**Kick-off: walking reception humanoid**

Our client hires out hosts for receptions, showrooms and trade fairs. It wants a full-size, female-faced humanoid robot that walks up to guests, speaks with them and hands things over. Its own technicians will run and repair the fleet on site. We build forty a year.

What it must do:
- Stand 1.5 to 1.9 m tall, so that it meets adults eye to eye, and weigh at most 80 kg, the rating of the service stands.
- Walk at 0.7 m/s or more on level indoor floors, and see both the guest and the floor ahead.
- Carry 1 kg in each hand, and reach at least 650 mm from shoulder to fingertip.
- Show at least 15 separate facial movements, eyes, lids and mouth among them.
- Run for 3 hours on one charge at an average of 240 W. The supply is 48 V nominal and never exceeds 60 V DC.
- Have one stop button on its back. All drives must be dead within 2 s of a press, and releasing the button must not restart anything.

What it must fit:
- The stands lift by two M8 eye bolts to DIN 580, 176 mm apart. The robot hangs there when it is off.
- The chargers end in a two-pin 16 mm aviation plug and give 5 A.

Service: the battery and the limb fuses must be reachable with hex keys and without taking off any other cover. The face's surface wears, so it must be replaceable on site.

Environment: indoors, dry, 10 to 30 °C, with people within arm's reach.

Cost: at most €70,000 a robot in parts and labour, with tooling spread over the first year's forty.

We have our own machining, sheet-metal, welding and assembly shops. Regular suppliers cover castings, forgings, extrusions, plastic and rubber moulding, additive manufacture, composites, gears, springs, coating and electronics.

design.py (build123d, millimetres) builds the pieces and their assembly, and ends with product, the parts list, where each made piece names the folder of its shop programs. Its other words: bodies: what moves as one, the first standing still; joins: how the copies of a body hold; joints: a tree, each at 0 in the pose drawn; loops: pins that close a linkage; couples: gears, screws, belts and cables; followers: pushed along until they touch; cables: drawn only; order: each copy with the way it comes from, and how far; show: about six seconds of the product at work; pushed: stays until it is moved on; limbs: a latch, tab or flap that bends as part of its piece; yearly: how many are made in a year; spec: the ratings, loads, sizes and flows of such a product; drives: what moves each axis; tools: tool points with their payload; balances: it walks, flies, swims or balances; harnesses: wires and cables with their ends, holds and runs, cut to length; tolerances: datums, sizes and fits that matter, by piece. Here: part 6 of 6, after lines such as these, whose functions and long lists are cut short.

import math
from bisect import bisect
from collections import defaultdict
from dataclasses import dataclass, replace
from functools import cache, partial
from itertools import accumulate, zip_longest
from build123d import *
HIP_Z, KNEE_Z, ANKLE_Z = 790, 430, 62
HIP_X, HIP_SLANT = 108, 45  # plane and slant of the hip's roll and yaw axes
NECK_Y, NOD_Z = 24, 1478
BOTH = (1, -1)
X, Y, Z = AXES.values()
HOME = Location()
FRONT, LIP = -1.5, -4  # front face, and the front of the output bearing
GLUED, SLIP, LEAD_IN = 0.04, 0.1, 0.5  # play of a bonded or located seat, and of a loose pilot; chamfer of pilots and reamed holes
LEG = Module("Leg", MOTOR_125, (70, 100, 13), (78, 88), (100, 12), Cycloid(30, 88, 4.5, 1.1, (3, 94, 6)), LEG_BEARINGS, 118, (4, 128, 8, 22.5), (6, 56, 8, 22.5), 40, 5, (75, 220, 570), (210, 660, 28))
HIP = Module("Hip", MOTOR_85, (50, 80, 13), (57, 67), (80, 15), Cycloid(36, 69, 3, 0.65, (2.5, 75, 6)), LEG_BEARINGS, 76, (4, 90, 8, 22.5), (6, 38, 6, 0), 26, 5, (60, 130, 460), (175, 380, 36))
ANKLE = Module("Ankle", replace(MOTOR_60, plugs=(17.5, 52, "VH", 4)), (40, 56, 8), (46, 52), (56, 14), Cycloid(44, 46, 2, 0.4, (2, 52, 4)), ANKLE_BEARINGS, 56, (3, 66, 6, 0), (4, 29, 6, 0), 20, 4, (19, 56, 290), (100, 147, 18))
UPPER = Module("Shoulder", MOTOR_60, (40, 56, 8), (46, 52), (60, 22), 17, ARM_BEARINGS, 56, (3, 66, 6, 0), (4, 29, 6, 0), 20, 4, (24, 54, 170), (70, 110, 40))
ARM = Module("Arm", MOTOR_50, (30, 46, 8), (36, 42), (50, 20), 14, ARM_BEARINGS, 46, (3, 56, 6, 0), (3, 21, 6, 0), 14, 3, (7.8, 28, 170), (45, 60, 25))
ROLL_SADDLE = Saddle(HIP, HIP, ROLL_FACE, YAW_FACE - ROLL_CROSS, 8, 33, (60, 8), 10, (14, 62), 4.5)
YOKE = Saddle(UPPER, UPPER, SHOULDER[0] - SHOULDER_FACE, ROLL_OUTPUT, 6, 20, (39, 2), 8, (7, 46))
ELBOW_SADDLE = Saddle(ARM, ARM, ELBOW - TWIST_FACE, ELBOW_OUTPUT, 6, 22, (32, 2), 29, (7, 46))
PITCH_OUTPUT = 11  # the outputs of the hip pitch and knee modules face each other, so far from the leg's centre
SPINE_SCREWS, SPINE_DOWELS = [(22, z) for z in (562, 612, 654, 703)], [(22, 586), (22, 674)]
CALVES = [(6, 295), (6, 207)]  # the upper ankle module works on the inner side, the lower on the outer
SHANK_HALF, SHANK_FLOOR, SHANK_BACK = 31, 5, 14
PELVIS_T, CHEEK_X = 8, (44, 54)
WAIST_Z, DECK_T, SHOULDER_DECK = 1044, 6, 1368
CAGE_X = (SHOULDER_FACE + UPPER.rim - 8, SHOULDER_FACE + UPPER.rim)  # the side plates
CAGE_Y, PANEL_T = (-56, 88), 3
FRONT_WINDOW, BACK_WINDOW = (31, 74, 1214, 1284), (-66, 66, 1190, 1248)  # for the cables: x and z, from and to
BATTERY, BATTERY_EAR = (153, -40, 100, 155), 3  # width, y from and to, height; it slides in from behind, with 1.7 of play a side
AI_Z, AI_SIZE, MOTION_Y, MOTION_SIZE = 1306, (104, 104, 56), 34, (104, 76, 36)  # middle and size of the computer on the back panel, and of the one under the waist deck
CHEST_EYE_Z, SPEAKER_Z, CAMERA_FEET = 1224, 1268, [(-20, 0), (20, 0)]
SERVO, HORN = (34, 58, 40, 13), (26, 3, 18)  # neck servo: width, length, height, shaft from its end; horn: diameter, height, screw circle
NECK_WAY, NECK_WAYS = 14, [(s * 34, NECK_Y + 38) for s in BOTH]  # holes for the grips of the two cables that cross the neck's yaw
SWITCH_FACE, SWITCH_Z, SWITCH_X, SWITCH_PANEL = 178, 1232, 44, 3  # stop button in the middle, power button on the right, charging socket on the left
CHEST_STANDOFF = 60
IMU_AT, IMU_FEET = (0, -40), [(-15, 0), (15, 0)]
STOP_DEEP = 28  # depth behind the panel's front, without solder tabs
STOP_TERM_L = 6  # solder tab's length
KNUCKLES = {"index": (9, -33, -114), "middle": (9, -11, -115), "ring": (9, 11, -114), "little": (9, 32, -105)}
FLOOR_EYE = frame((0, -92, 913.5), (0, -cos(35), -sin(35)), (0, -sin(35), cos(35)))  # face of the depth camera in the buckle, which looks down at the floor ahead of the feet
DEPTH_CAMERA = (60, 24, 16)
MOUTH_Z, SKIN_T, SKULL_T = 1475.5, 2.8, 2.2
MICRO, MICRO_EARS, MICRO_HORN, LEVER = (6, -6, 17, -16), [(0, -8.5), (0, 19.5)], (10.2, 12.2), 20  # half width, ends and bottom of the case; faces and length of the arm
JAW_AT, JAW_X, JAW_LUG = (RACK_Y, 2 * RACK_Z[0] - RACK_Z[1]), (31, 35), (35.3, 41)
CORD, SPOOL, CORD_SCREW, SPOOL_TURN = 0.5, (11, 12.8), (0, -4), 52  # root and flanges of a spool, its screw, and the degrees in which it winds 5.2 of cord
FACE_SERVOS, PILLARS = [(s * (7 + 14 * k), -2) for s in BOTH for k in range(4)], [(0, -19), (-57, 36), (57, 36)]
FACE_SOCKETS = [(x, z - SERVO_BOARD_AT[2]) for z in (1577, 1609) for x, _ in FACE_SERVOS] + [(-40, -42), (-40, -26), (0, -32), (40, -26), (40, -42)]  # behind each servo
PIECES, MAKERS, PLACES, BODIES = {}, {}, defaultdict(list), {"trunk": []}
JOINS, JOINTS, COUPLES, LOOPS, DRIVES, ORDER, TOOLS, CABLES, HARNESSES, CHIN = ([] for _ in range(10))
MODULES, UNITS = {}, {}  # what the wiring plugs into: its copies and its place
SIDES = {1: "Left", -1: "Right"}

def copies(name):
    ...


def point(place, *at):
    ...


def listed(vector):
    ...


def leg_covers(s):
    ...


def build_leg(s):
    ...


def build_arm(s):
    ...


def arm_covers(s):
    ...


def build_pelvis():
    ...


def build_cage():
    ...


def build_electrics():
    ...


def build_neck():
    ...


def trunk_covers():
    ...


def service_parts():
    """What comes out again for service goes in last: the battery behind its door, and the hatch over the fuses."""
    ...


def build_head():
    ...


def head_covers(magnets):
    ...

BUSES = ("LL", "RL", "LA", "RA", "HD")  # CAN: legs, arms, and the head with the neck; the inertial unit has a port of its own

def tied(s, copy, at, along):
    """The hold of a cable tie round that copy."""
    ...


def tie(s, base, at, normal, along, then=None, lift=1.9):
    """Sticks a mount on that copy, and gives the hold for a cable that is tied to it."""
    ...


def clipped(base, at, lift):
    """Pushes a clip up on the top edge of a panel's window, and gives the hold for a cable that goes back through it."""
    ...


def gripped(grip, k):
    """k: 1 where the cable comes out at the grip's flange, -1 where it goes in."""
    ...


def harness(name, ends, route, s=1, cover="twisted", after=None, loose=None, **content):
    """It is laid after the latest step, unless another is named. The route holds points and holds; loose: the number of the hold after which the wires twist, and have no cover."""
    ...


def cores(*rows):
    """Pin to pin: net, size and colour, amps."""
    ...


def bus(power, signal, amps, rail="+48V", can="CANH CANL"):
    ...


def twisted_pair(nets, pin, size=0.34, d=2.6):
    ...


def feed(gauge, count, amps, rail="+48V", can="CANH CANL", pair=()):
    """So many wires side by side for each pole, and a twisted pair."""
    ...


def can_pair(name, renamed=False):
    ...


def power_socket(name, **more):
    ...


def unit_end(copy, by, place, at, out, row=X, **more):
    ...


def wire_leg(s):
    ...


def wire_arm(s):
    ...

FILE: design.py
def wire_trunk():
    end = lambda name, by, at, out, row=X, **more: unit_end(UNITS[name][0], by, HOME, at, out, row, **more)
    port = lambda by, x, z=1284: end("AI computer", by, (x, CAGE_Y[1] + PANEL_T, z), -Y)  # behind a window of the back panel
    motion = lambda by, x: end("Motion computer", by, (x, MOTION_Y - MOTION_SIZE[0] / 2, WAIST_Z - 20), -Y)
    pair = lambda plus, minus, size, amps: cores((plus, f"{size} red", amps), (minus, f"{size} black", amps))
    pack = lambda by, x, **more: unit_end("Battery-1", by, HOME, (x, BATTERY[2], 1176), Y, after="Battery-1", **more)  # behind the door
    window = lambda x, lift: clipped("Front panel-1", (x, CAGE_Y[0] - PANEL_T / 2, FRONT_WINDOW[-1]), lift)
    front, back = window(-48, 4.8), clipped("Back panel-1", (-24, CAGE_Y[1] + PANEL_T / 2, BACK_WINDOW[-1]), 4.8)
    harness("battery lead", (power_socket("battery", out=[0, 0, 1], mm2=10), pack("XT90", -22, mm2=10)), [(-48, -84, 1256), front, (-45, -22, 1266), (-36, 18, 1243), back, (-22, 126, 1232), (-22, 146, 1202)], cover="sleeve",
            wires=cores(("GND", "10 mm2 PTFE flex black", 39), ("VBAT", "10 mm2 PTFE flex red", 39)))
    harness("AI computer feed", (power_socket("AI computer"), port("XT30", -24)), [(-66, -96, 1198), (-64, -84, 1232), (-61, -56, 1268), (-50, 0, 1278), (-26, 58, 1284)], wires=pair("+19V_AI", "GND", "AWG18 PTFE", 4.1))
    signals = [(net, f"AWG26 PTFE {colour}", 0.01) for net, colour in (("RUN_B", "yellow"), ("START", "green"), ("RAIL", "violet"))]
    harness("motion computer loom", (power_socket("Motion computer"), motion("JST XH 15", 14)), [(2, -92, 1066), (8, -80, 1036), (14, -52, 1022)], cover="black sleeve",
            wires=cores(("+12V", "AWG22 PTFE red", 2.2), ("GND", "AWG22 PTFE black", 2.2), *signals), cables=[twisted_pair(can_pair(name), 6 + 2 * k, 0.14, 2) for k, name in enumerate(BUSES)])
    tabs = lambda name, x, depth, row, **more: unit_end(f"{name}-1", "solder", HOME, (x, SWITCH_FACE - depth, SWITCH_Z), -Y, row, **more)
    loops = cores(*((net, f"AWG24 PTFE {colour}", 0.05) for net, colour in (("+12V_AUX", "red"), ("RUN_A", "black"), ("+12V_AUX", "orange"), ("RUN_B", "yellow"))))
    inline = lambda k, mate: unit_end("Back panel-1", "JST SM 4", HOME, (36, CAGE_Y[1] + 2, 1243), Y * k, mates=mate)  # the back housing comes off at this pair
    harness("stop lead", (power_socket("stop"), inline(-1, "stop tail.a")), [(33, -86, 1214), (37, -56, 1236), (36, 20, 1242)], wires=loops)
    contacts = {str(k + 1): [x, SWITCH_FACE - STOP_DEEP - STOP_TERM_L, SWITCH_Z + z] for k, (x, z) in enumerate((x, z) for x in (-4.4, 4.4) for z in (-6.65, 6.65))}
    harness("stop tail", (inline(1, "stop lead.b"), tabs("Stop button contacts", 0, STOP_DEEP + STOP_TERM_L, Z, pins=contacts)), [(36, 122, 1238), (26, 128, 1222), (8, 120, 1220), (0, 128, 1231)], wires=loops)
    harness("power button lead", (pack("JST PH 2", -56), tabs("Power button body", -SWITCH_X - 2, 33, X, pitch=4)), [(-56, 116, 1182), (-56, 122, 1210), (-48, 130, 1230)], wires=pair("PACK_ON", "PACK_SENSE", "AWG24 PTFE", 0.01))
    harness("charging lead", (pack("XT30", 48), tabs("Charging socket pins", SWITCH_X, SWITCH_PANEL + 12, X, pitch=7.6)), [(50, 126, 1182), (54, 132, 1210), (46, 146, 1231)], wires=pair("CHARGE+", "CHARGE-", "AWG18 PTFE", 5))
    head_bus = can_pair("HD")
    harness("inertial unit lead", (end("Motion computer", "JST GH 4", (-28, MOTION_Y - MOTION_SIZE[0] / 2, WAIST_Z - 7), -Y), end("imu", "JST GH 4", (0, IMU_AT[1] - 11, WAIST_Z - 7), -Y)),
            [(-28, -50, 1037), (-22, -64, 1037), (-6, -65, 1037)], wires=bus(26, 26, 0.1, "+12V", can_pair("IMU")))
    (x, y), grips = NECK_WAYS[0], [gripped(UNITS[f"{side.lower()} neck grip"], 1) for side in SIDES.values()]
    servo = lambda k: end("neck yaw", "JST EH 4", (k * SERVO[0] / 2, y, 1338), X * k, Y)
    harness("neck feed", (power_socket("neck"), servo(1)), [(50, -88, 1212), (47, -80, 1250), (45, -72, 1274), window(45, 1.3), (36, 0, 1286), (30, 52, 1306), (29, y, 1328)], wires=bus(22, 26, 1.5, "+12V_NECK", head_bus))
    nape, nodder = NECK_Y + SERVO[0] / 2, UNITS["neck pitch"][0]
    harness("nodding servo lead", (servo(-1), end("neck pitch", "JST EH 4", (-10, nape, 1470), Y)),
            [(-31, y, 1345), grips[1], (-x, y + 2, 1390), (-20, 72, 1404), (-9, 56, 1416), tie(1, nodder, (-10, nape, 1440), Y, Z, lift=2.3), (-10, 52, 1457), (-10, 54, 1467)],
            cover="sleeve", **feed(22, 1, 0.8, "+12V_NECK", head_bus, (0.14, 2)))
    harness("face feed", (power_socket("face"), {"board": "Face board-1", "ref": "J1", "fitted_in_place": True, "after": "@head"}),
            [(46, -102, 1202), (56, -94, 1236), (59, -78, 1270), window(59, 2.3), (50, 20, 1292), (42, y, 1316), (x + 1, y, 1350), grips[0], (x, y + 2, 1390), (20, 72, 1406), (9, 56, 1420),
             tie(1, nodder, (8, nape, 1446), Y, Z, lift=2.3), (4, 56, 1480), (0, 50, 1503), (0, 45, 1514)], cover="sleeve", **feed(20, 1, 4, "+6V", can_pair("HD", True)))
    usb = [{"kind": "USB cable", "d": 3, "from": "a", "to": "b", "amps": 0.7}]
    harness("chest camera cable", (end("chest camera", "USB-C", (0, CAGE_Y[0] - PANEL_T - CHEST_STANDOFF, CHEST_EYE_Z), Y), port("USB-C", -6)), [(-8, -78, 1230), (-28, -72, 1246), (-37, -56, 1270), (-20, 20, 1286)], cover=None, cables=usb)
    harness("depth camera cable", (end("depth camera", "USB-C", (-6, -24, SHOULDER_DECK - 16), -Z), port("USB-C", -6, 1302)), [(-6, -16, 1312), (-6, 20, 1302)], cover=None, cables=usb)
    harness("speaker lead", (end("speaker", "lead", (19, -68, SPEAKER_Z + 10), X, Z, pitch=2), port("JST PH 2", 26, 1302)), [(32, -68, 1274), (36, -56, 1268), (28, 30, 1288)], wires=pair("SPK+", "SPK-", "AWG26 PTFE", 0.6))
    edge = lambda s, z: tied(s, "Front panel-1", (79, CAGE_Y[0] - PANEL_T - 1.8, z), -Z)  # down the front, beside the power board
    wall = lambda s: tie(s, f"Side plate-{1 + (s < 0)}", (CAGE_X[0], -18, 1250), -X, -Y, Z * 20)
    harness("network cable", (port("RJ45", 20), motion("RJ45", -24)), [(14, 44, 1276), (-30, 28, 1262), (-68, 8, 1252), wall(-1), (-70, -50, 1243), (-74, -64, 1222), edge(-1, 1178), (-79, -62, 1140), edge(-1, 1104), (-78, -68, 1070), (-66, -66, 1040), (-44, -72, 1026), (-26, -64, 1024)],
            cover=None, cables=[{"kind": "Cat6 slim patch cable", "d": 3.2, "from": "a", "to": "b", "amps": 0.05}])
    camera = unit_end("Depth camera-2", "USB-C", FLOOR_EYE, (10, 0, -DEPTH_CAMERA[1]), -Z)
    harness("floor camera cable", (port("USB-C", 12, 1320), camera), [(16, 44, 1310), (50, 20, 1272), (70, 4, 1253), wall(1), (70, -50, 1243), (74, -64, 1222), edge(1, 1178), (79, -62, 1140), edge(1, 1104), (78, -68, 1070), (66, -70, 1034), (44, -62, 1018),
                                                                       tie(1, "Pelvis cheek-1", (CHEEK_X[0], -41, 1000), -X, Vector(0, 0.8, -0.6), -Y * 40), (22, -22, 984), (4, -26, 966)],
            cover=None, cables=usb)


def wire_face():
    """Each servo's lead goes to the nearest socket."""
    board, place = UNITS["face"]
    root = (0, MICRO[2], MICRO[3] + 4)
    for name, (case, spot) in UNITS.items():
        if case.startswith("Micro servo"):
            start = point(spot, *root)
            k = min(range(len(FACE_SOCKETS)), key=lambda i: (point(place, *FACE_SOCKETS[i], 0) - start).length)
            route = [(9, -28, 1525), (9, -10, 1526)] if name == "eye yaw" else [(math.copysign(47, start.X), PILLARS[1][1], start.Z)] if abs(start.X) > 45 else []
            harness(f"{name} lead", (unit_end(case, "lead", spot, root, Y, pitch=1), {"board": board, "ref": f"J{k + 2}"}), route, cover="bonded",
                    wires=cores(("GND", "AWG28 brown", 0.2), (f"+6V_{k}", "AWG28 red", 0.2), (f"PWM{k}", "AWG28 orange", 0.01)))


# ---------------------------------------------------------------- the whole robot, in the order in which it is built
build_pelvis()
for hand in SIDES:
    build_leg(hand)
build_cage()
for hand in SIDES:
    build_arm(hand)
build_neck()
build_electrics()
for hand in SIDES:
    wire_leg(hand)
    wire_arm(hand)
wire_trunk()
trunk_covers()
for hand in SIDES:
    leg_covers(hand)
    arm_covers(hand)
face_magnets = build_head()
wire_face()
head_covers(face_magnets)
service_parts()

if __name__ == "__main__":
    assembly = Compound(children=[
        *copies("Pelvis plate"),  # Pelvis plate
        *copies("Pelvis cheek"),  # Pelvis cheek
        *copies("Cap screw M5x12 with thread lock"),  # Cap screw M5x12 with thread lock
        *copies("Hip housing"),  # Hip housing
        *copies("Bearing 6805 outer ring"),  # Bearing 6805 outer ring
        *copies("Bearing 6805 inner ring"),  # Bearing 6805 inner ring
        *copies("Stator 85"),  # Stator 85
        *copies("Hip rotor shaft"),  # Hip rotor shaft
        *copies("Rotor 85"),  # Rotor 85
        *copies("Motor encoder ring 85"),  # Motor encoder ring 85
        *copies("Hip eccentric"),  # Hip eccentric
        *copies("Hip pin ring"),  # Hip pin ring
        *copies("Hip cycloid discs"),  # Hip cycloid discs
        *copies("Hip input bearing outer ring"),  # Hip input bearing outer ring
        *copies("Hip input bearing inner ring"),  # Hip input bearing inner ring
        *copies("Hip cable tube"),  # Hip cable tube
        *copies("Hip cable liner"),  # Hip cable liner
        *copies("Output bearing 50 outer ring"),  # Output bearing 50 outer ring
        *copies("Output bearing 50 inner ring"),  # Output bearing 50 inner ring
        *copies("Ring nut M50"),  # Ring nut M50
        *copies("Hip bearing cover"),  # Hip bearing cover
        *copies("Lip seal 57"),  # Lip seal 57
        *copies("Output encoder ring 17"),  # Output encoder ring 17
        *copies("Driver board 85"),  # Driver board 85
        *copies("Module cap 85"),  # Module cap 85
        *copies("Cable grip 14"),  # Cable grip 14
        *copies("Button screw M3x8 with thread lock"),  # Button screw M3x8 with thread lock
        *copies("Dowel pin 4x24"),  # Dowel pin 4x24
        *copies("Cap screw M4x25 with thread lock"),  # Cap screw M4x25 with thread lock
        *copies("Hip roll bracket"),  # Hip roll bracket
        *copies("Cap screw M6x20 with thread lock"),  # Cap screw M6x20 with thread lock
        *copies("Hip yaw bracket"),  # Hip yaw bracket
        *copies("Leg housing"),  # Leg housing
        *copies("Stator 125"),  # Stator 125
        *copies("Leg rotor shaft"),  # Leg rotor shaft
        *copies("Rotor 125"),  # Rotor 125
        *copies("Motor encoder ring 125"),  # Motor encoder ring 125
        *copies("Leg eccentric"),  # Leg eccentric
        *copies("Leg pin ring"),  # Leg pin ring

        *copies("Leg cycloid discs"),  # Leg cycloid discs
        *copies("Leg input bearing outer ring"),  # Leg input bearing outer ring
        *copies("Leg input bearing inner ring"),  # Leg input bearing inner ring
        *copies("Leg cable tube"),  # Leg cable tube
        *copies("Leg cable liner"),  # Leg cable liner
        *copies("Output bearing 70 outer ring"),  # Output bearing 70 outer ring
        *copies("Output bearing 70 inner ring"),  # Output bearing 70 inner ring
        *copies("Ring nut M70"),  # Ring nut M70
        *copies("Leg bearing cover"),  # Leg bearing cover
        *copies("Lip seal 78"),  # Lip seal 78
        *copies("Driver board 125"),  # Driver board 125
        *copies("Hip pitch cap"),  # Hip pitch cap
        *copies("Countersunk screw M4x22 with thread lock"),  # Countersunk screw M4x22 with thread lock
        *copies("Cap screw M3x50 with thread lock"),  # Cap screw M3x50 with thread lock
        *copies("Left inner thigh frame"),  # Left inner thigh frame
        *copies("Countersunk screw M6x16 with thread lock"),  # Countersunk screw M6x16 with thread lock
        *copies("Dowel pin 6x20"),  # Dowel pin 6x20
        *copies("Bush 15x12"),  # Bush 15x12
        *copies("Left thigh strut"),  # Left thigh strut
        *copies("Bearing 6804 outer ring"),  # Bearing 6804 outer ring
        *copies("Bearing 6804 inner ring"),  # Bearing 6804 inner ring
        *copies("Cap screw M6x25 with thread lock"),  # Cap screw M6x25 with thread lock
        *copies("Left outer thigh frame"),  # Left outer thigh frame
        *copies("Knee driver board"),  # Knee driver board
        *copies("Module cap 125"),  # Module cap 125
        *copies("Knee crank"),  # Knee crank
        *copies("Left shank"),  # Left shank
        *copies("Pivot pin 15x60"),  # Pivot pin 15x60
        *copies("Knee link"),  # Knee link
        *copies("Bush 15x9"),  # Bush 15x9
        *copies("Pivot pin 15x32"),  # Pivot pin 15x32
        *copies("Set screw M4x6 with thread lock"),  # Set screw M4x6 with thread lock
        *copies("Foot plate"),  # Foot plate
        *copies("Foot bracket"),  # Foot bracket
        *copies("Cap screw M4x16 with thread lock"),  # Cap screw M4x16 with thread lock
        *copies("Needle bearing BK1010"),  # Needle bearing BK1010
        *copies("Ankle cross"),  # Ankle cross
        *copies("Pivot pin 10x48"),  # Pivot pin 10x48
        *copies("Foot cap"),  # Foot cap
        *copies("Tapping screw 2.9x13"),  # Tapping screw 2.9x13
        *copies("Sole"),  # Sole
        *copies("Pivot pin 10x24"),  # Pivot pin 10x24
        *copies("Ankle housing"),  # Ankle housing
        *copies("Bearing 6802 outer ring"),  # Bearing 6802 outer ring
        *copies("Bearing 6802 inner ring"),  # Bearing 6802 inner ring
        *copies("Stator 60"),  # Stator 60
        *copies("Ankle rotor shaft"),  # Ankle rotor shaft
        *copies("Rotor 60"),  # Rotor 60
        *copies("Motor encoder ring 60"),  # Motor encoder ring 60
        *copies("Ankle eccentric"),  # Ankle eccentric
        *copies("Ankle pin ring"),  # Ankle pin ring
        *copies("Ankle cycloid discs"),  # Ankle cycloid discs
        *copies("Ankle input bearing outer ring"),  # Ankle input bearing outer ring
        *copies("Ankle input bearing inner ring"),  # Ankle input bearing inner ring
        *copies("Ankle cable tube"),  # Ankle cable tube
        *copies("Output bearing 40 outer ring"),  # Output bearing 40 outer ring
        *copies("Output bearing 40 inner ring"),  # Output bearing 40 inner ring
        *copies("Ring nut M40"),  # Ring nut M40
        *copies("Ankle bearing cover"),  # Ankle bearing cover
        *copies("Lip seal 46"),  # Lip seal 46
        *copies("Output encoder ring 9"),  # Output encoder ring 9
        *copies("Ankle driver board"),  # Ankle driver board
        *copies("Ankle cap"),  # Ankle cap
        *copies("Cable grip 8"),  # Cable grip 8
        *copies("Dowel pin 3x20"),  # Dowel pin 3x20
        *copies("Button screw M3x20 with thread lock"),  # Button screw M3x20 with thread lock
        *copies("Ankle crank"),  # Ankle crank
        *copies("Lower ankle rod"),  # Lower ankle rod
        *copies("Lock nut M8"),  # Lock nut M8
        *copies("Ankle rod end"),  # Ankle rod end
        *copies("Ankle rod end ball"),  # Ankle rod end ball
        *copies("Cap screw M6x30 with thread lock"),  # Cap screw M6x30 with thread lock
        *copies("Upper ankle rod"),  # Upper ankle rod
        *copies("Right inner thigh frame"),  # Right inner thigh frame
        *copies("Right thigh strut"),  # Right thigh strut
        *copies("Right outer thigh frame"),  # Right outer thigh frame
        *copies("Right shank"),  # Right shank
        *copies("Waist deck"),  # Waist deck
        *copies("Side plate"),  # Side plate
        *copies("Shoulder housing"),  # Shoulder housing
        *copies("Bearing 6701 outer ring"),  # Bearing 6701 outer ring
        *copies("Bearing 6701 inner ring"),  # Bearing 6701 inner ring
        *copies("Shoulder rotor shaft"),  # Shoulder rotor shaft
        *copies("Shoulder wave generator"),  # Shoulder wave generator
        *copies("Shoulder circular spline"),  # Shoulder circular spline
        *copies("Shoulder flexspline"),  # Shoulder flexspline
        *copies("Set screw M3x3 with thread lock"),  # Set screw M3x3 with thread lock
        *copies("Shoulder bearing spacer"),  # Shoulder bearing spacer
        *copies("Shoulder cable tube"),  # Shoulder cable tube
        *copies("Shoulder cable liner"),  # Shoulder cable liner
        *copies("Shoulder bearing cover"),  # Shoulder bearing cover
        *copies("Driver board 60"),  # Driver board 60
        *copies("Module cap 60"),  # Module cap 60
        *copies("Cable spout"),  # Cable spout
        *copies("Button screw M3x16 with thread lock"),  # Button screw M3x16 with thread lock
        *copies("Cap screw M3x16 with thread lock"),  # Cap screw M3x16 with thread lock
        *copies("Cap screw M4x14 with thread lock"),  # Cap screw M4x14 with thread lock
        *copies("Inertial unit"),  # Inertial unit
        *copies("Motion computer"),  # Motion computer
        *copies("Countersunk screw M3x12 with thread lock"),  # Countersunk screw M3x12 with thread lock
        *copies("Countersunk screw M5x16 with thread lock"),  # Countersunk screw M5x16 with thread lock
        *copies("Upper arm bracket"),  # Upper arm bracket
        *copies("Arm housing"),  # Arm housing
        *copies("Stator 50"),  # Stator 50
        *copies("Arm rotor shaft"),  # Arm rotor shaft
        *copies("Rotor 50"),  # Rotor 50
        *copies("Motor encoder ring 50"),  # Motor encoder ring 50
        *copies("Arm wave generator"),  # Arm wave generator
        *copies("Arm circular spline"),  # Arm circular spline
        *copies("Arm flexspline"),  # Arm flexspline
        *copies("Arm bearing spacer"),  # Arm bearing spacer
        *copies("Arm cable tube"),  # Arm cable tube
        *copies("Arm cable liner"),  # Arm cable liner
        *copies("Output bearing 30 outer ring"),  # Output bearing 30 outer ring
        *copies("Output bearing 30 inner ring"),  # Output bearing 30 inner ring
        *copies("Ring nut M30"),  # Ring nut M30
        *copies("Arm bearing cover"),  # Arm bearing cover
        *copies("Lip seal 36"),  # Lip seal 36
        *copies("Driver board 50"),  # Driver board 50
        *copies("Module cap 50"),  # Module cap 50
        *copies("Cap screw M3x20 with thread lock"),  # Cap screw M3x20 with thread lock
        *copies("Elbow bracket"),  # Elbow bracket
        *copies("Left upper arm cover"),  # Left upper arm cover
        *copies("Cap screw M3x8 with thread lock"),  # Cap screw M3x8 with thread lock
        *copies("Cap screw M3x35 with thread lock"),  # Cap screw M3x35 with thread lock
        *copies("Cap screw M3x18 with thread lock"),  # Cap screw M3x18 with thread lock
        *copies("Forearm bracket"),  # Forearm bracket
        *copies("Left forearm cover"),  # Left forearm cover
        *copies("Cap screw M3x14 with thread lock"),  # Cap screw M3x14 with thread lock
        *copies("Forearm frame"),  # Forearm frame
        *copies("Wrist cross"),  # Wrist cross
        *copies("Dowel pin 4x20"),  # Dowel pin 4x20
        *copies("Hand adapter"),  # Hand adapter
        *copies("Left palm"),  # Left palm
        *copies("Finger root"),  # Finger root
        *copies("Finger tip"),  # Finger tip
        *copies("Thumb base"),  # Thumb base
        *copies("Thumb root"),  # Thumb root
        *copies("Thumb tip"),  # Thumb tip
        *copies("Button screw M3x10 with thread lock"),  # Button screw M3x10 with thread lock
        *copies("Forearm converter"),  # Forearm converter
        *copies("Cap screw M3x12 with thread lock"),  # Cap screw M3x12 with thread lock
        *copies("Wrist actuator"),  # Wrist actuator
        *copies("Wrist actuator rod"),  # Wrist actuator rod
        *copies("Wrist actuator ball"),  # Wrist actuator ball
        *copies("Cap screw M2.5x20 with thread lock"),  # Cap screw M2.5x20 with thread lock
        *copies("Shoulder yoke"),  # Shoulder yoke
        *copies("Cap screw M4x18 with thread lock"),  # Cap screw M4x18 with thread lock
        *copies("Right upper arm cover"),  # Right upper arm cover
        *copies("Right forearm cover"),  # Right forearm cover
        *copies("Right palm"),  # Right palm
        *copies("Shoulder deck"),  # Shoulder deck
        *copies("Cable grip 14x4.4"),  # Cable grip 14x4.4
        *copies("Cable grip 14x3.8"),  # Cable grip 14x3.8
        *copies("Neck servo"),  # Neck servo
        *copies("Neck servo horn"),  # Neck servo horn
        *copies("Depth camera"),  # Depth camera
        *copies("Button screw M3x12 with thread lock"),  # Button screw M3x12 with thread lock
        *copies("Neck bearing seat"),  # Neck bearing seat
        *copies("Bearing 6806 outer ring"),  # Bearing 6806 outer ring
        *copies("Bearing 6806 inner ring"),  # Bearing 6806 inner ring
        *copies("Neck post"),  # Neck post
        *copies("Left lifting bar"),  # Left lifting bar
        *copies("Right lifting bar"),  # Right lifting bar
        *copies("Cap screw M4x22 with thread lock"),  # Cap screw M4x22 with thread lock
        *copies("Front panel"),  # Front panel
        *copies("Standoff M3x6"),  # Standoff M3x6
        *copies("Power board"),  # Power board
        *copies("Button screw M3x6 with thread lock"),  # Button screw M3x6 with thread lock
        *copies("Standoff M3x60"),  # Standoff M3x60
        *copies("Chest camera"),  # Chest camera
        *copies("Speaker"),  # Speaker
        *copies("Button screw M4x10 with thread lock"),  # Button screw M4x10 with thread lock
        *copies("Back panel"),  # Back panel
        *copies("AI computer"),  # AI computer
        *copies("Tie mount"),  # Tie mount
        *copies("Edge clip"),  # Edge clip
        *copies("Waist cover"),  # Waist cover
        *copies("Left rear hip guard"),  # Left rear hip guard
        *copies("Right rear hip guard"),  # Right rear hip guard
        *copies("Back cover"),  # Back cover
        *copies("Belly cover"),  # Belly cover
        *copies("Left belly insert"),  # Left belly insert
        *copies("Right belly insert"),  # Right belly insert
        *copies("Left groin strip"),  # Left groin strip
        *copies("Right groin strip"),  # Right groin strip
        *copies("Left belt strip"),  # Left belt strip
        *copies("Right belt strip"),  # Right belt strip
        *copies("Left hip guard"),  # Left hip guard
        *copies("Right hip guard"),  # Right hip guard
        *copies("Buckle"),  # Buckle
        *copies("Insert M3x6"),  # Insert M3x6
        *copies("Bib"),  # Bib
        *copies("Breastplate"),  # Breastplate
        *copies("Chest trim"),  # Chest trim
        *copies("Chest window"),  # Chest window
        *copies("Camera glass"),  # Camera glass
        *copies("Collar"),  # Collar
        *copies("Left shoulder cap"),  # Left shoulder cap
        *copies("Cap magnet"),  # Cap magnet
        *copies("Right shoulder cap"),  # Right shoulder cap
        *copies("Back housing"),  # Back housing
        *copies("Stop button body"),  # Stop button body
        *copies("Stop button head"),  # Stop button head
        *copies("Stop button nut"),  # Stop button nut
        *copies("Stop button contacts"),  # Stop button contacts
        *copies("Power button body"),  # Power button body
        *copies("Power button"),  # Power button
        *copies("Power button nut"),  # Power button nut
        *copies("Charging socket shell"),  # Charging socket shell
        *copies("Charging socket insert"),  # Charging socket insert
        *copies("Charging socket pins"),  # Charging socket pins
        *copies("Charging socket nut"),  # Charging socket nut
        *copies("Cap screw M3x6 with thread lock"),  # Cap screw M3x6 with thread lock
        *copies("Left thigh cover"),  # Left thigh cover
        *copies("Left thigh top"),  # Left thigh top
        *copies("Left thigh rim"),  # Left thigh rim
        *copies("Knee rim"),  # Knee rim
        *copies("Knee cover A"),  # Knee cover A
        *copies("Knee cover B"),  # Knee cover B
        *copies("Left hip cover"),  # Left hip cover
        *copies("Left shin cover"),  # Left shin cover
        *copies("Yoke fairing"),  # Yoke fairing
        *copies("Left shoulder back"),  # Left shoulder back
        *copies("Left shoulder front"),  # Left shoulder front
        *copies("Elbow pad"),  # Elbow pad
        *copies("Wrist cover A"),  # Wrist cover A
        *copies("Wrist cover B"),  # Wrist cover B
        *copies("Right thigh cover"),  # Right thigh cover
        *copies("Right thigh top"),  # Right thigh top
        *copies("Right thigh rim"),  # Right thigh rim
        *copies("Right hip cover"),  # Right hip cover
        *copies("Right shin cover"),  # Right shin cover
        *copies("Right shoulder back"),  # Right shoulder back
        *copies("Right shoulder front"),  # Right shoulder front
        *copies("Skull base"),  # Skull base
        *copies("Head yoke"),  # Head yoke
        *copies("Face board"),  # Face board
        *copies("Tapping screw 2.9x9.5"),  # Tapping screw 2.9x9.5
        *copies("Eye cradle"),  # Eye cradle
        *copies("Eyeball"),  # Eyeball
        *copies("Eye lens"),  # Eye lens
        *copies("Dowel pin 2x20"),  # Dowel pin 2x20
        *copies("Left eyelid"),  # Left eyelid
        *copies("Dowel pin 3x10"),  # Dowel pin 3x10
        *copies("Right eyelid"),  # Right eyelid
        *copies("Micro servo"),  # Micro servo
        *copies("Micro servo arm"),  # Micro servo arm
        *copies("Tapping screw 2.2x6.5"),  # Tapping screw 2.2x6.5
        *copies("Eye bar"),  # Eye bar
        *copies("Link screw 2x4"),  # Link screw 2x4
        *copies("Link screw 2x2"),  # Link screw 2x2
        *copies("Jaw"),  # Jaw
        *copies("Teeth"),  # Teeth
        *copies("Skull magnet"),  # Skull magnet
        *copies("Face link 26"),  # Face link 26
        *copies("Face link 50"),  # Face link 50
        *copies("Micro servo wheel"),  # Micro servo wheel
        *copies("Face link 34"),  # Face link 34
        *copies("Face deck"),  # Face deck
        *copies("Micro servo spool"),  # Micro servo spool
        *copies("Standoff M3x28"),  # Standoff M3x28
        *copies("Upper face deck"),  # Upper face deck
        *copies("Skull front"),  # Skull front
        *copies("Face skin"),  # Face skin
        *copies("Skin anchor"),  # Skin anchor
        *copies("Skin magnet"),  # Skin magnet
        *copies("Magnet patch"),  # Magnet patch
        *copies("Cord screw 2x2"),  # Cord screw 2x2
        *copies("Left eyebrow"),  # Left eyebrow
        *copies("Right eyebrow"),  # Right eyebrow
        *copies("Helmet"),  # Helmet
        *copies("Crown"),  # Crown
        *copies("Brow shield"),  # Brow shield
        *copies("Brow stud"),  # Brow stud
        *copies("Temple stud"),  # Temple stud
        *copies("Left ear cup"),  # Left ear cup
        *copies("Ear disc"),  # Ear disc
        *copies("Right ear cup"),  # Right ear cup
        *copies("Left cheek guard"),  # Left cheek guard
        *copies("Tapping screw 2.9x25"),  # Tapping screw 2.9x25
        *copies("Right cheek guard"),  # Right cheek guard
        *copies("Battery"),  # Battery
        *copies("Cap screw M4x10 with thread lock"),  # Cap screw M4x10 with thread lock
        *copies("Battery door"),  # Battery door
        *copies("Fuse hatch"),  # Fuse hatch
    ])


def both(**moves):
    return {f"{side.lower()} {joint.replace('_', ' ')}": value for side in SIDES.values() for joint, value in moves.items()}


def one(side, **moves):
    return {f"{side} {joint.replace('_', ' ')}": value for joint, value in moves.items()}


def grip(side, angle):
    return {**{f"{side} {name} finger": angle for name in KNUCKLES}, f"{side} thumb": angle / 4, f"{side} thumb swing": -angle / 4}


def stride(side, k):
    return one(side, hip_pitch=-42 * k, hip_roll=12 * k, hip_yaw=8 * k, knee=72 * k, ankle_pitch=-18 * k, ankle_roll=8 * k)


SHOW = (
    (0.6, {**both(shoulder_roll=16, elbow=25, outer_brow=45, mouth_corner=SPOOL_TURN), "neck yaw": 25, "eye yaw": 15}),
    (1.2, {**one("right", shoulder_pitch=70, shoulder_roll=35, arm_twist=-25, elbow=100, forearm_twist=-70, wrist_bend=-15, wrist_tilt=20), "jaw": 8, "neck pitch": -8, "eye pitch": 10}),
    (0.7, {**one("right", arm_twist=20, wrist_tilt=-20), **both(lid=38), "jaw": 0}),
    (1.2, {**one("right", shoulder_pitch=10, shoulder_roll=16, arm_twist=0, elbow=40, forearm_twist=0, wrist_bend=0, wrist_tilt=0), **both(lid=0), "neck yaw": -20, "neck pitch": 10, "eye yaw": -15, "eye pitch": 0,
           **one("left", shoulder_pitch=35, arm_twist=20, elbow=70, forearm_twist=60, wrist_bend=-15, wrist_tilt=15), **grip("left", 40), **grip("right", 50)}),
    (1.0, {**stride("left", 1), **one("left", shoulder_pitch=-20, arm_twist=0, elbow=30, forearm_twist=0, wrist_bend=0, wrist_tilt=0), "right shoulder pitch": 25, "neck yaw": 0, "neck pitch": 0, "eye yaw": 0}),
    (1.0, {**stride("left", 0), **stride("right", 1), "left shoulder pitch": 25, "right shoulder pitch": -20}),
    (0.8, {**stride("right", 0), **both(shoulder_pitch=0, elbow=0, outer_brow=0, mouth_corner=0), **grip("left", 0), **grip("right", 0)}),
    (0.5, both(shoulder_roll=0)),
)

DOWELLED = {  # the holes of the modules' dowels, which are bonded: each may stray by its play
    **{f"{m.name} {name}": [(*p, z) for p in m.case_holes] for m in (LEG, HIP, ANKLE, UPPER, ARM) for name, z in (("housing", m.face - 3), ("bearing cover", FRONT - 3))},
    **{name: [(*p, FRONT + 2) for p in saddle.carried.case_holes] for name, saddle in (("Hip roll bracket", ROLL_SADDLE), ("Shoulder yoke", YOKE), ("Elbow bracket", ELBOW_SADDLE))},
    "Pelvis plate": [(s * HIP_X + u, v, FRONT + 2) for s in BOTH for u, v in HIP.case_holes],
    **{f"{side} outer thigh frame": [(s * PITCH_OUTPUT, y, HIP_Z + z) for y, z in LEG.case_holes] for s, side in SIDES.items()},
    **{f"{side} shank": [(s * k * (SHANK_HALF - 3), y + v, z + u) for (y, z), k in zip(CALVES, (-1, 1)) for u, v in ANKLE.case_holes] for s, side in SIDES.items()},
}


def reamed(points, zone):
    return [{"at": listed(at), "size": "H7", "position": zone} for at in points]


def tolerances():
    """The two frames of a thigh are measured from the face and the dowels at which they meet."""
    stated = {name: {"general": "ISO 2768-mK", "features": reamed(points, GLUED)} for name, points in DOWELLED.items()}
    for s, side in SIDES.items():
        for name, k, zone in (("inner", -1, 0.02), ("outer", 1, 0.03)):
            dowels, entry = [[s * k * 6, *p] for p in SPINE_DOWELS], stated.setdefault(f"{side} {name} thigh frame", {"general": "ISO 2768-mK", "features": []})
            entry["datums"] = [[0, SPINE_DOWELS[0][0], SPINE_DOWELS[0][1] + 10], *dowels]
            entry["features"] += reamed(dowels, zone)
    return stated


product = {
    "name": "Full-size biped humanoid robot with a silicone face",
    "yearly": 40,
    "pieces": PIECES,
    "bodies": BODIES,
    "joins": JOINS,
    "joints": JOINTS,
    "loops": LOOPS,
    "couples": COUPLES,
    "drives": DRIVES,
    "tools": TOOLS,
    "limbs": [{"name": "chin", "of": "Face skin-1", "box": [[-70, -110, 1420], [70, -24, MOUTH_Z]], "at": [0, *JAW_AT], "axis": [1, 0, 0], "range": [0, 10], "with": CHIN}],  # the jaw's magnets carry it; the skin stretches at the corners of the mouth
    "followers": [{"joint": "chin", "between": ["chin", "Jaw-1"], "pushed": True}],
    # Rails: the battery, which the power button wakes, gives 48 V, 40 A (80 A for 10 s) to the power board. There a 40 A fuse and a precharged relay for 60 V DC feed the four limb chains, each by a fuse of its own:
    # legs 16 A (fuse 25 A, three wires and contacts a pole; 50 A for a second), arms 2 A (fuse 5 A, two wires and contacts a pole; 4.6 A with both shoulder drives at their rating).
    # Each knee's board feeds its two ankle modules, 7 A, by a 10 A fuse. A chopper burns what the motors give back above 58 V.
    # Four converters of 5 A give 19 V (AI computer, which takes 4.1 A with its cameras and speaker), 12 V (motion computer with the inertial unit; by a fuse the stop circuit), 12 V (neck servos) and 6 V (face board, with a fuse for each servo).
    # The stop button has two channels. One tells the motion computer at once, so that it crouches and takes the torque off; either drops the relay 1.5 s later, and neck and face go off with it. The computers stay on.
    # Freeing the button starts nothing: the motion computer must reset the latch, which it refuses if the limbs' rail did not fall.
    # Each module's motor is soldered to its own driver board, which reads its two encoder rings, and which the limb's chain reaches with 48 V and CAN. No joint has a brake: without power it hangs on a stand.
    # Phase currents, rated and peak: knee and hip pitch 20 and 58 A, hip roll and yaw 13 and 28 A, ankle 3.8 and 11 A.
    # Each forearm's converter gives 24 V, 4 A and CAN to the hand and the two wrist actuators. The cameras and the speaker hang on the AI computer.
    "cables": CABLES,
    "harnesses": HARNESSES,
    "order": ORDER,
    "balances": True,
    "tolerances": tolerances(),
    "show": [{"move": move, "seconds": seconds} for seconds, move in SHOW],
    "spec": {"grams": 69000, "size": [None, None, 1690], "volts": 48, "watts": 240, "run_hours": 3},
}
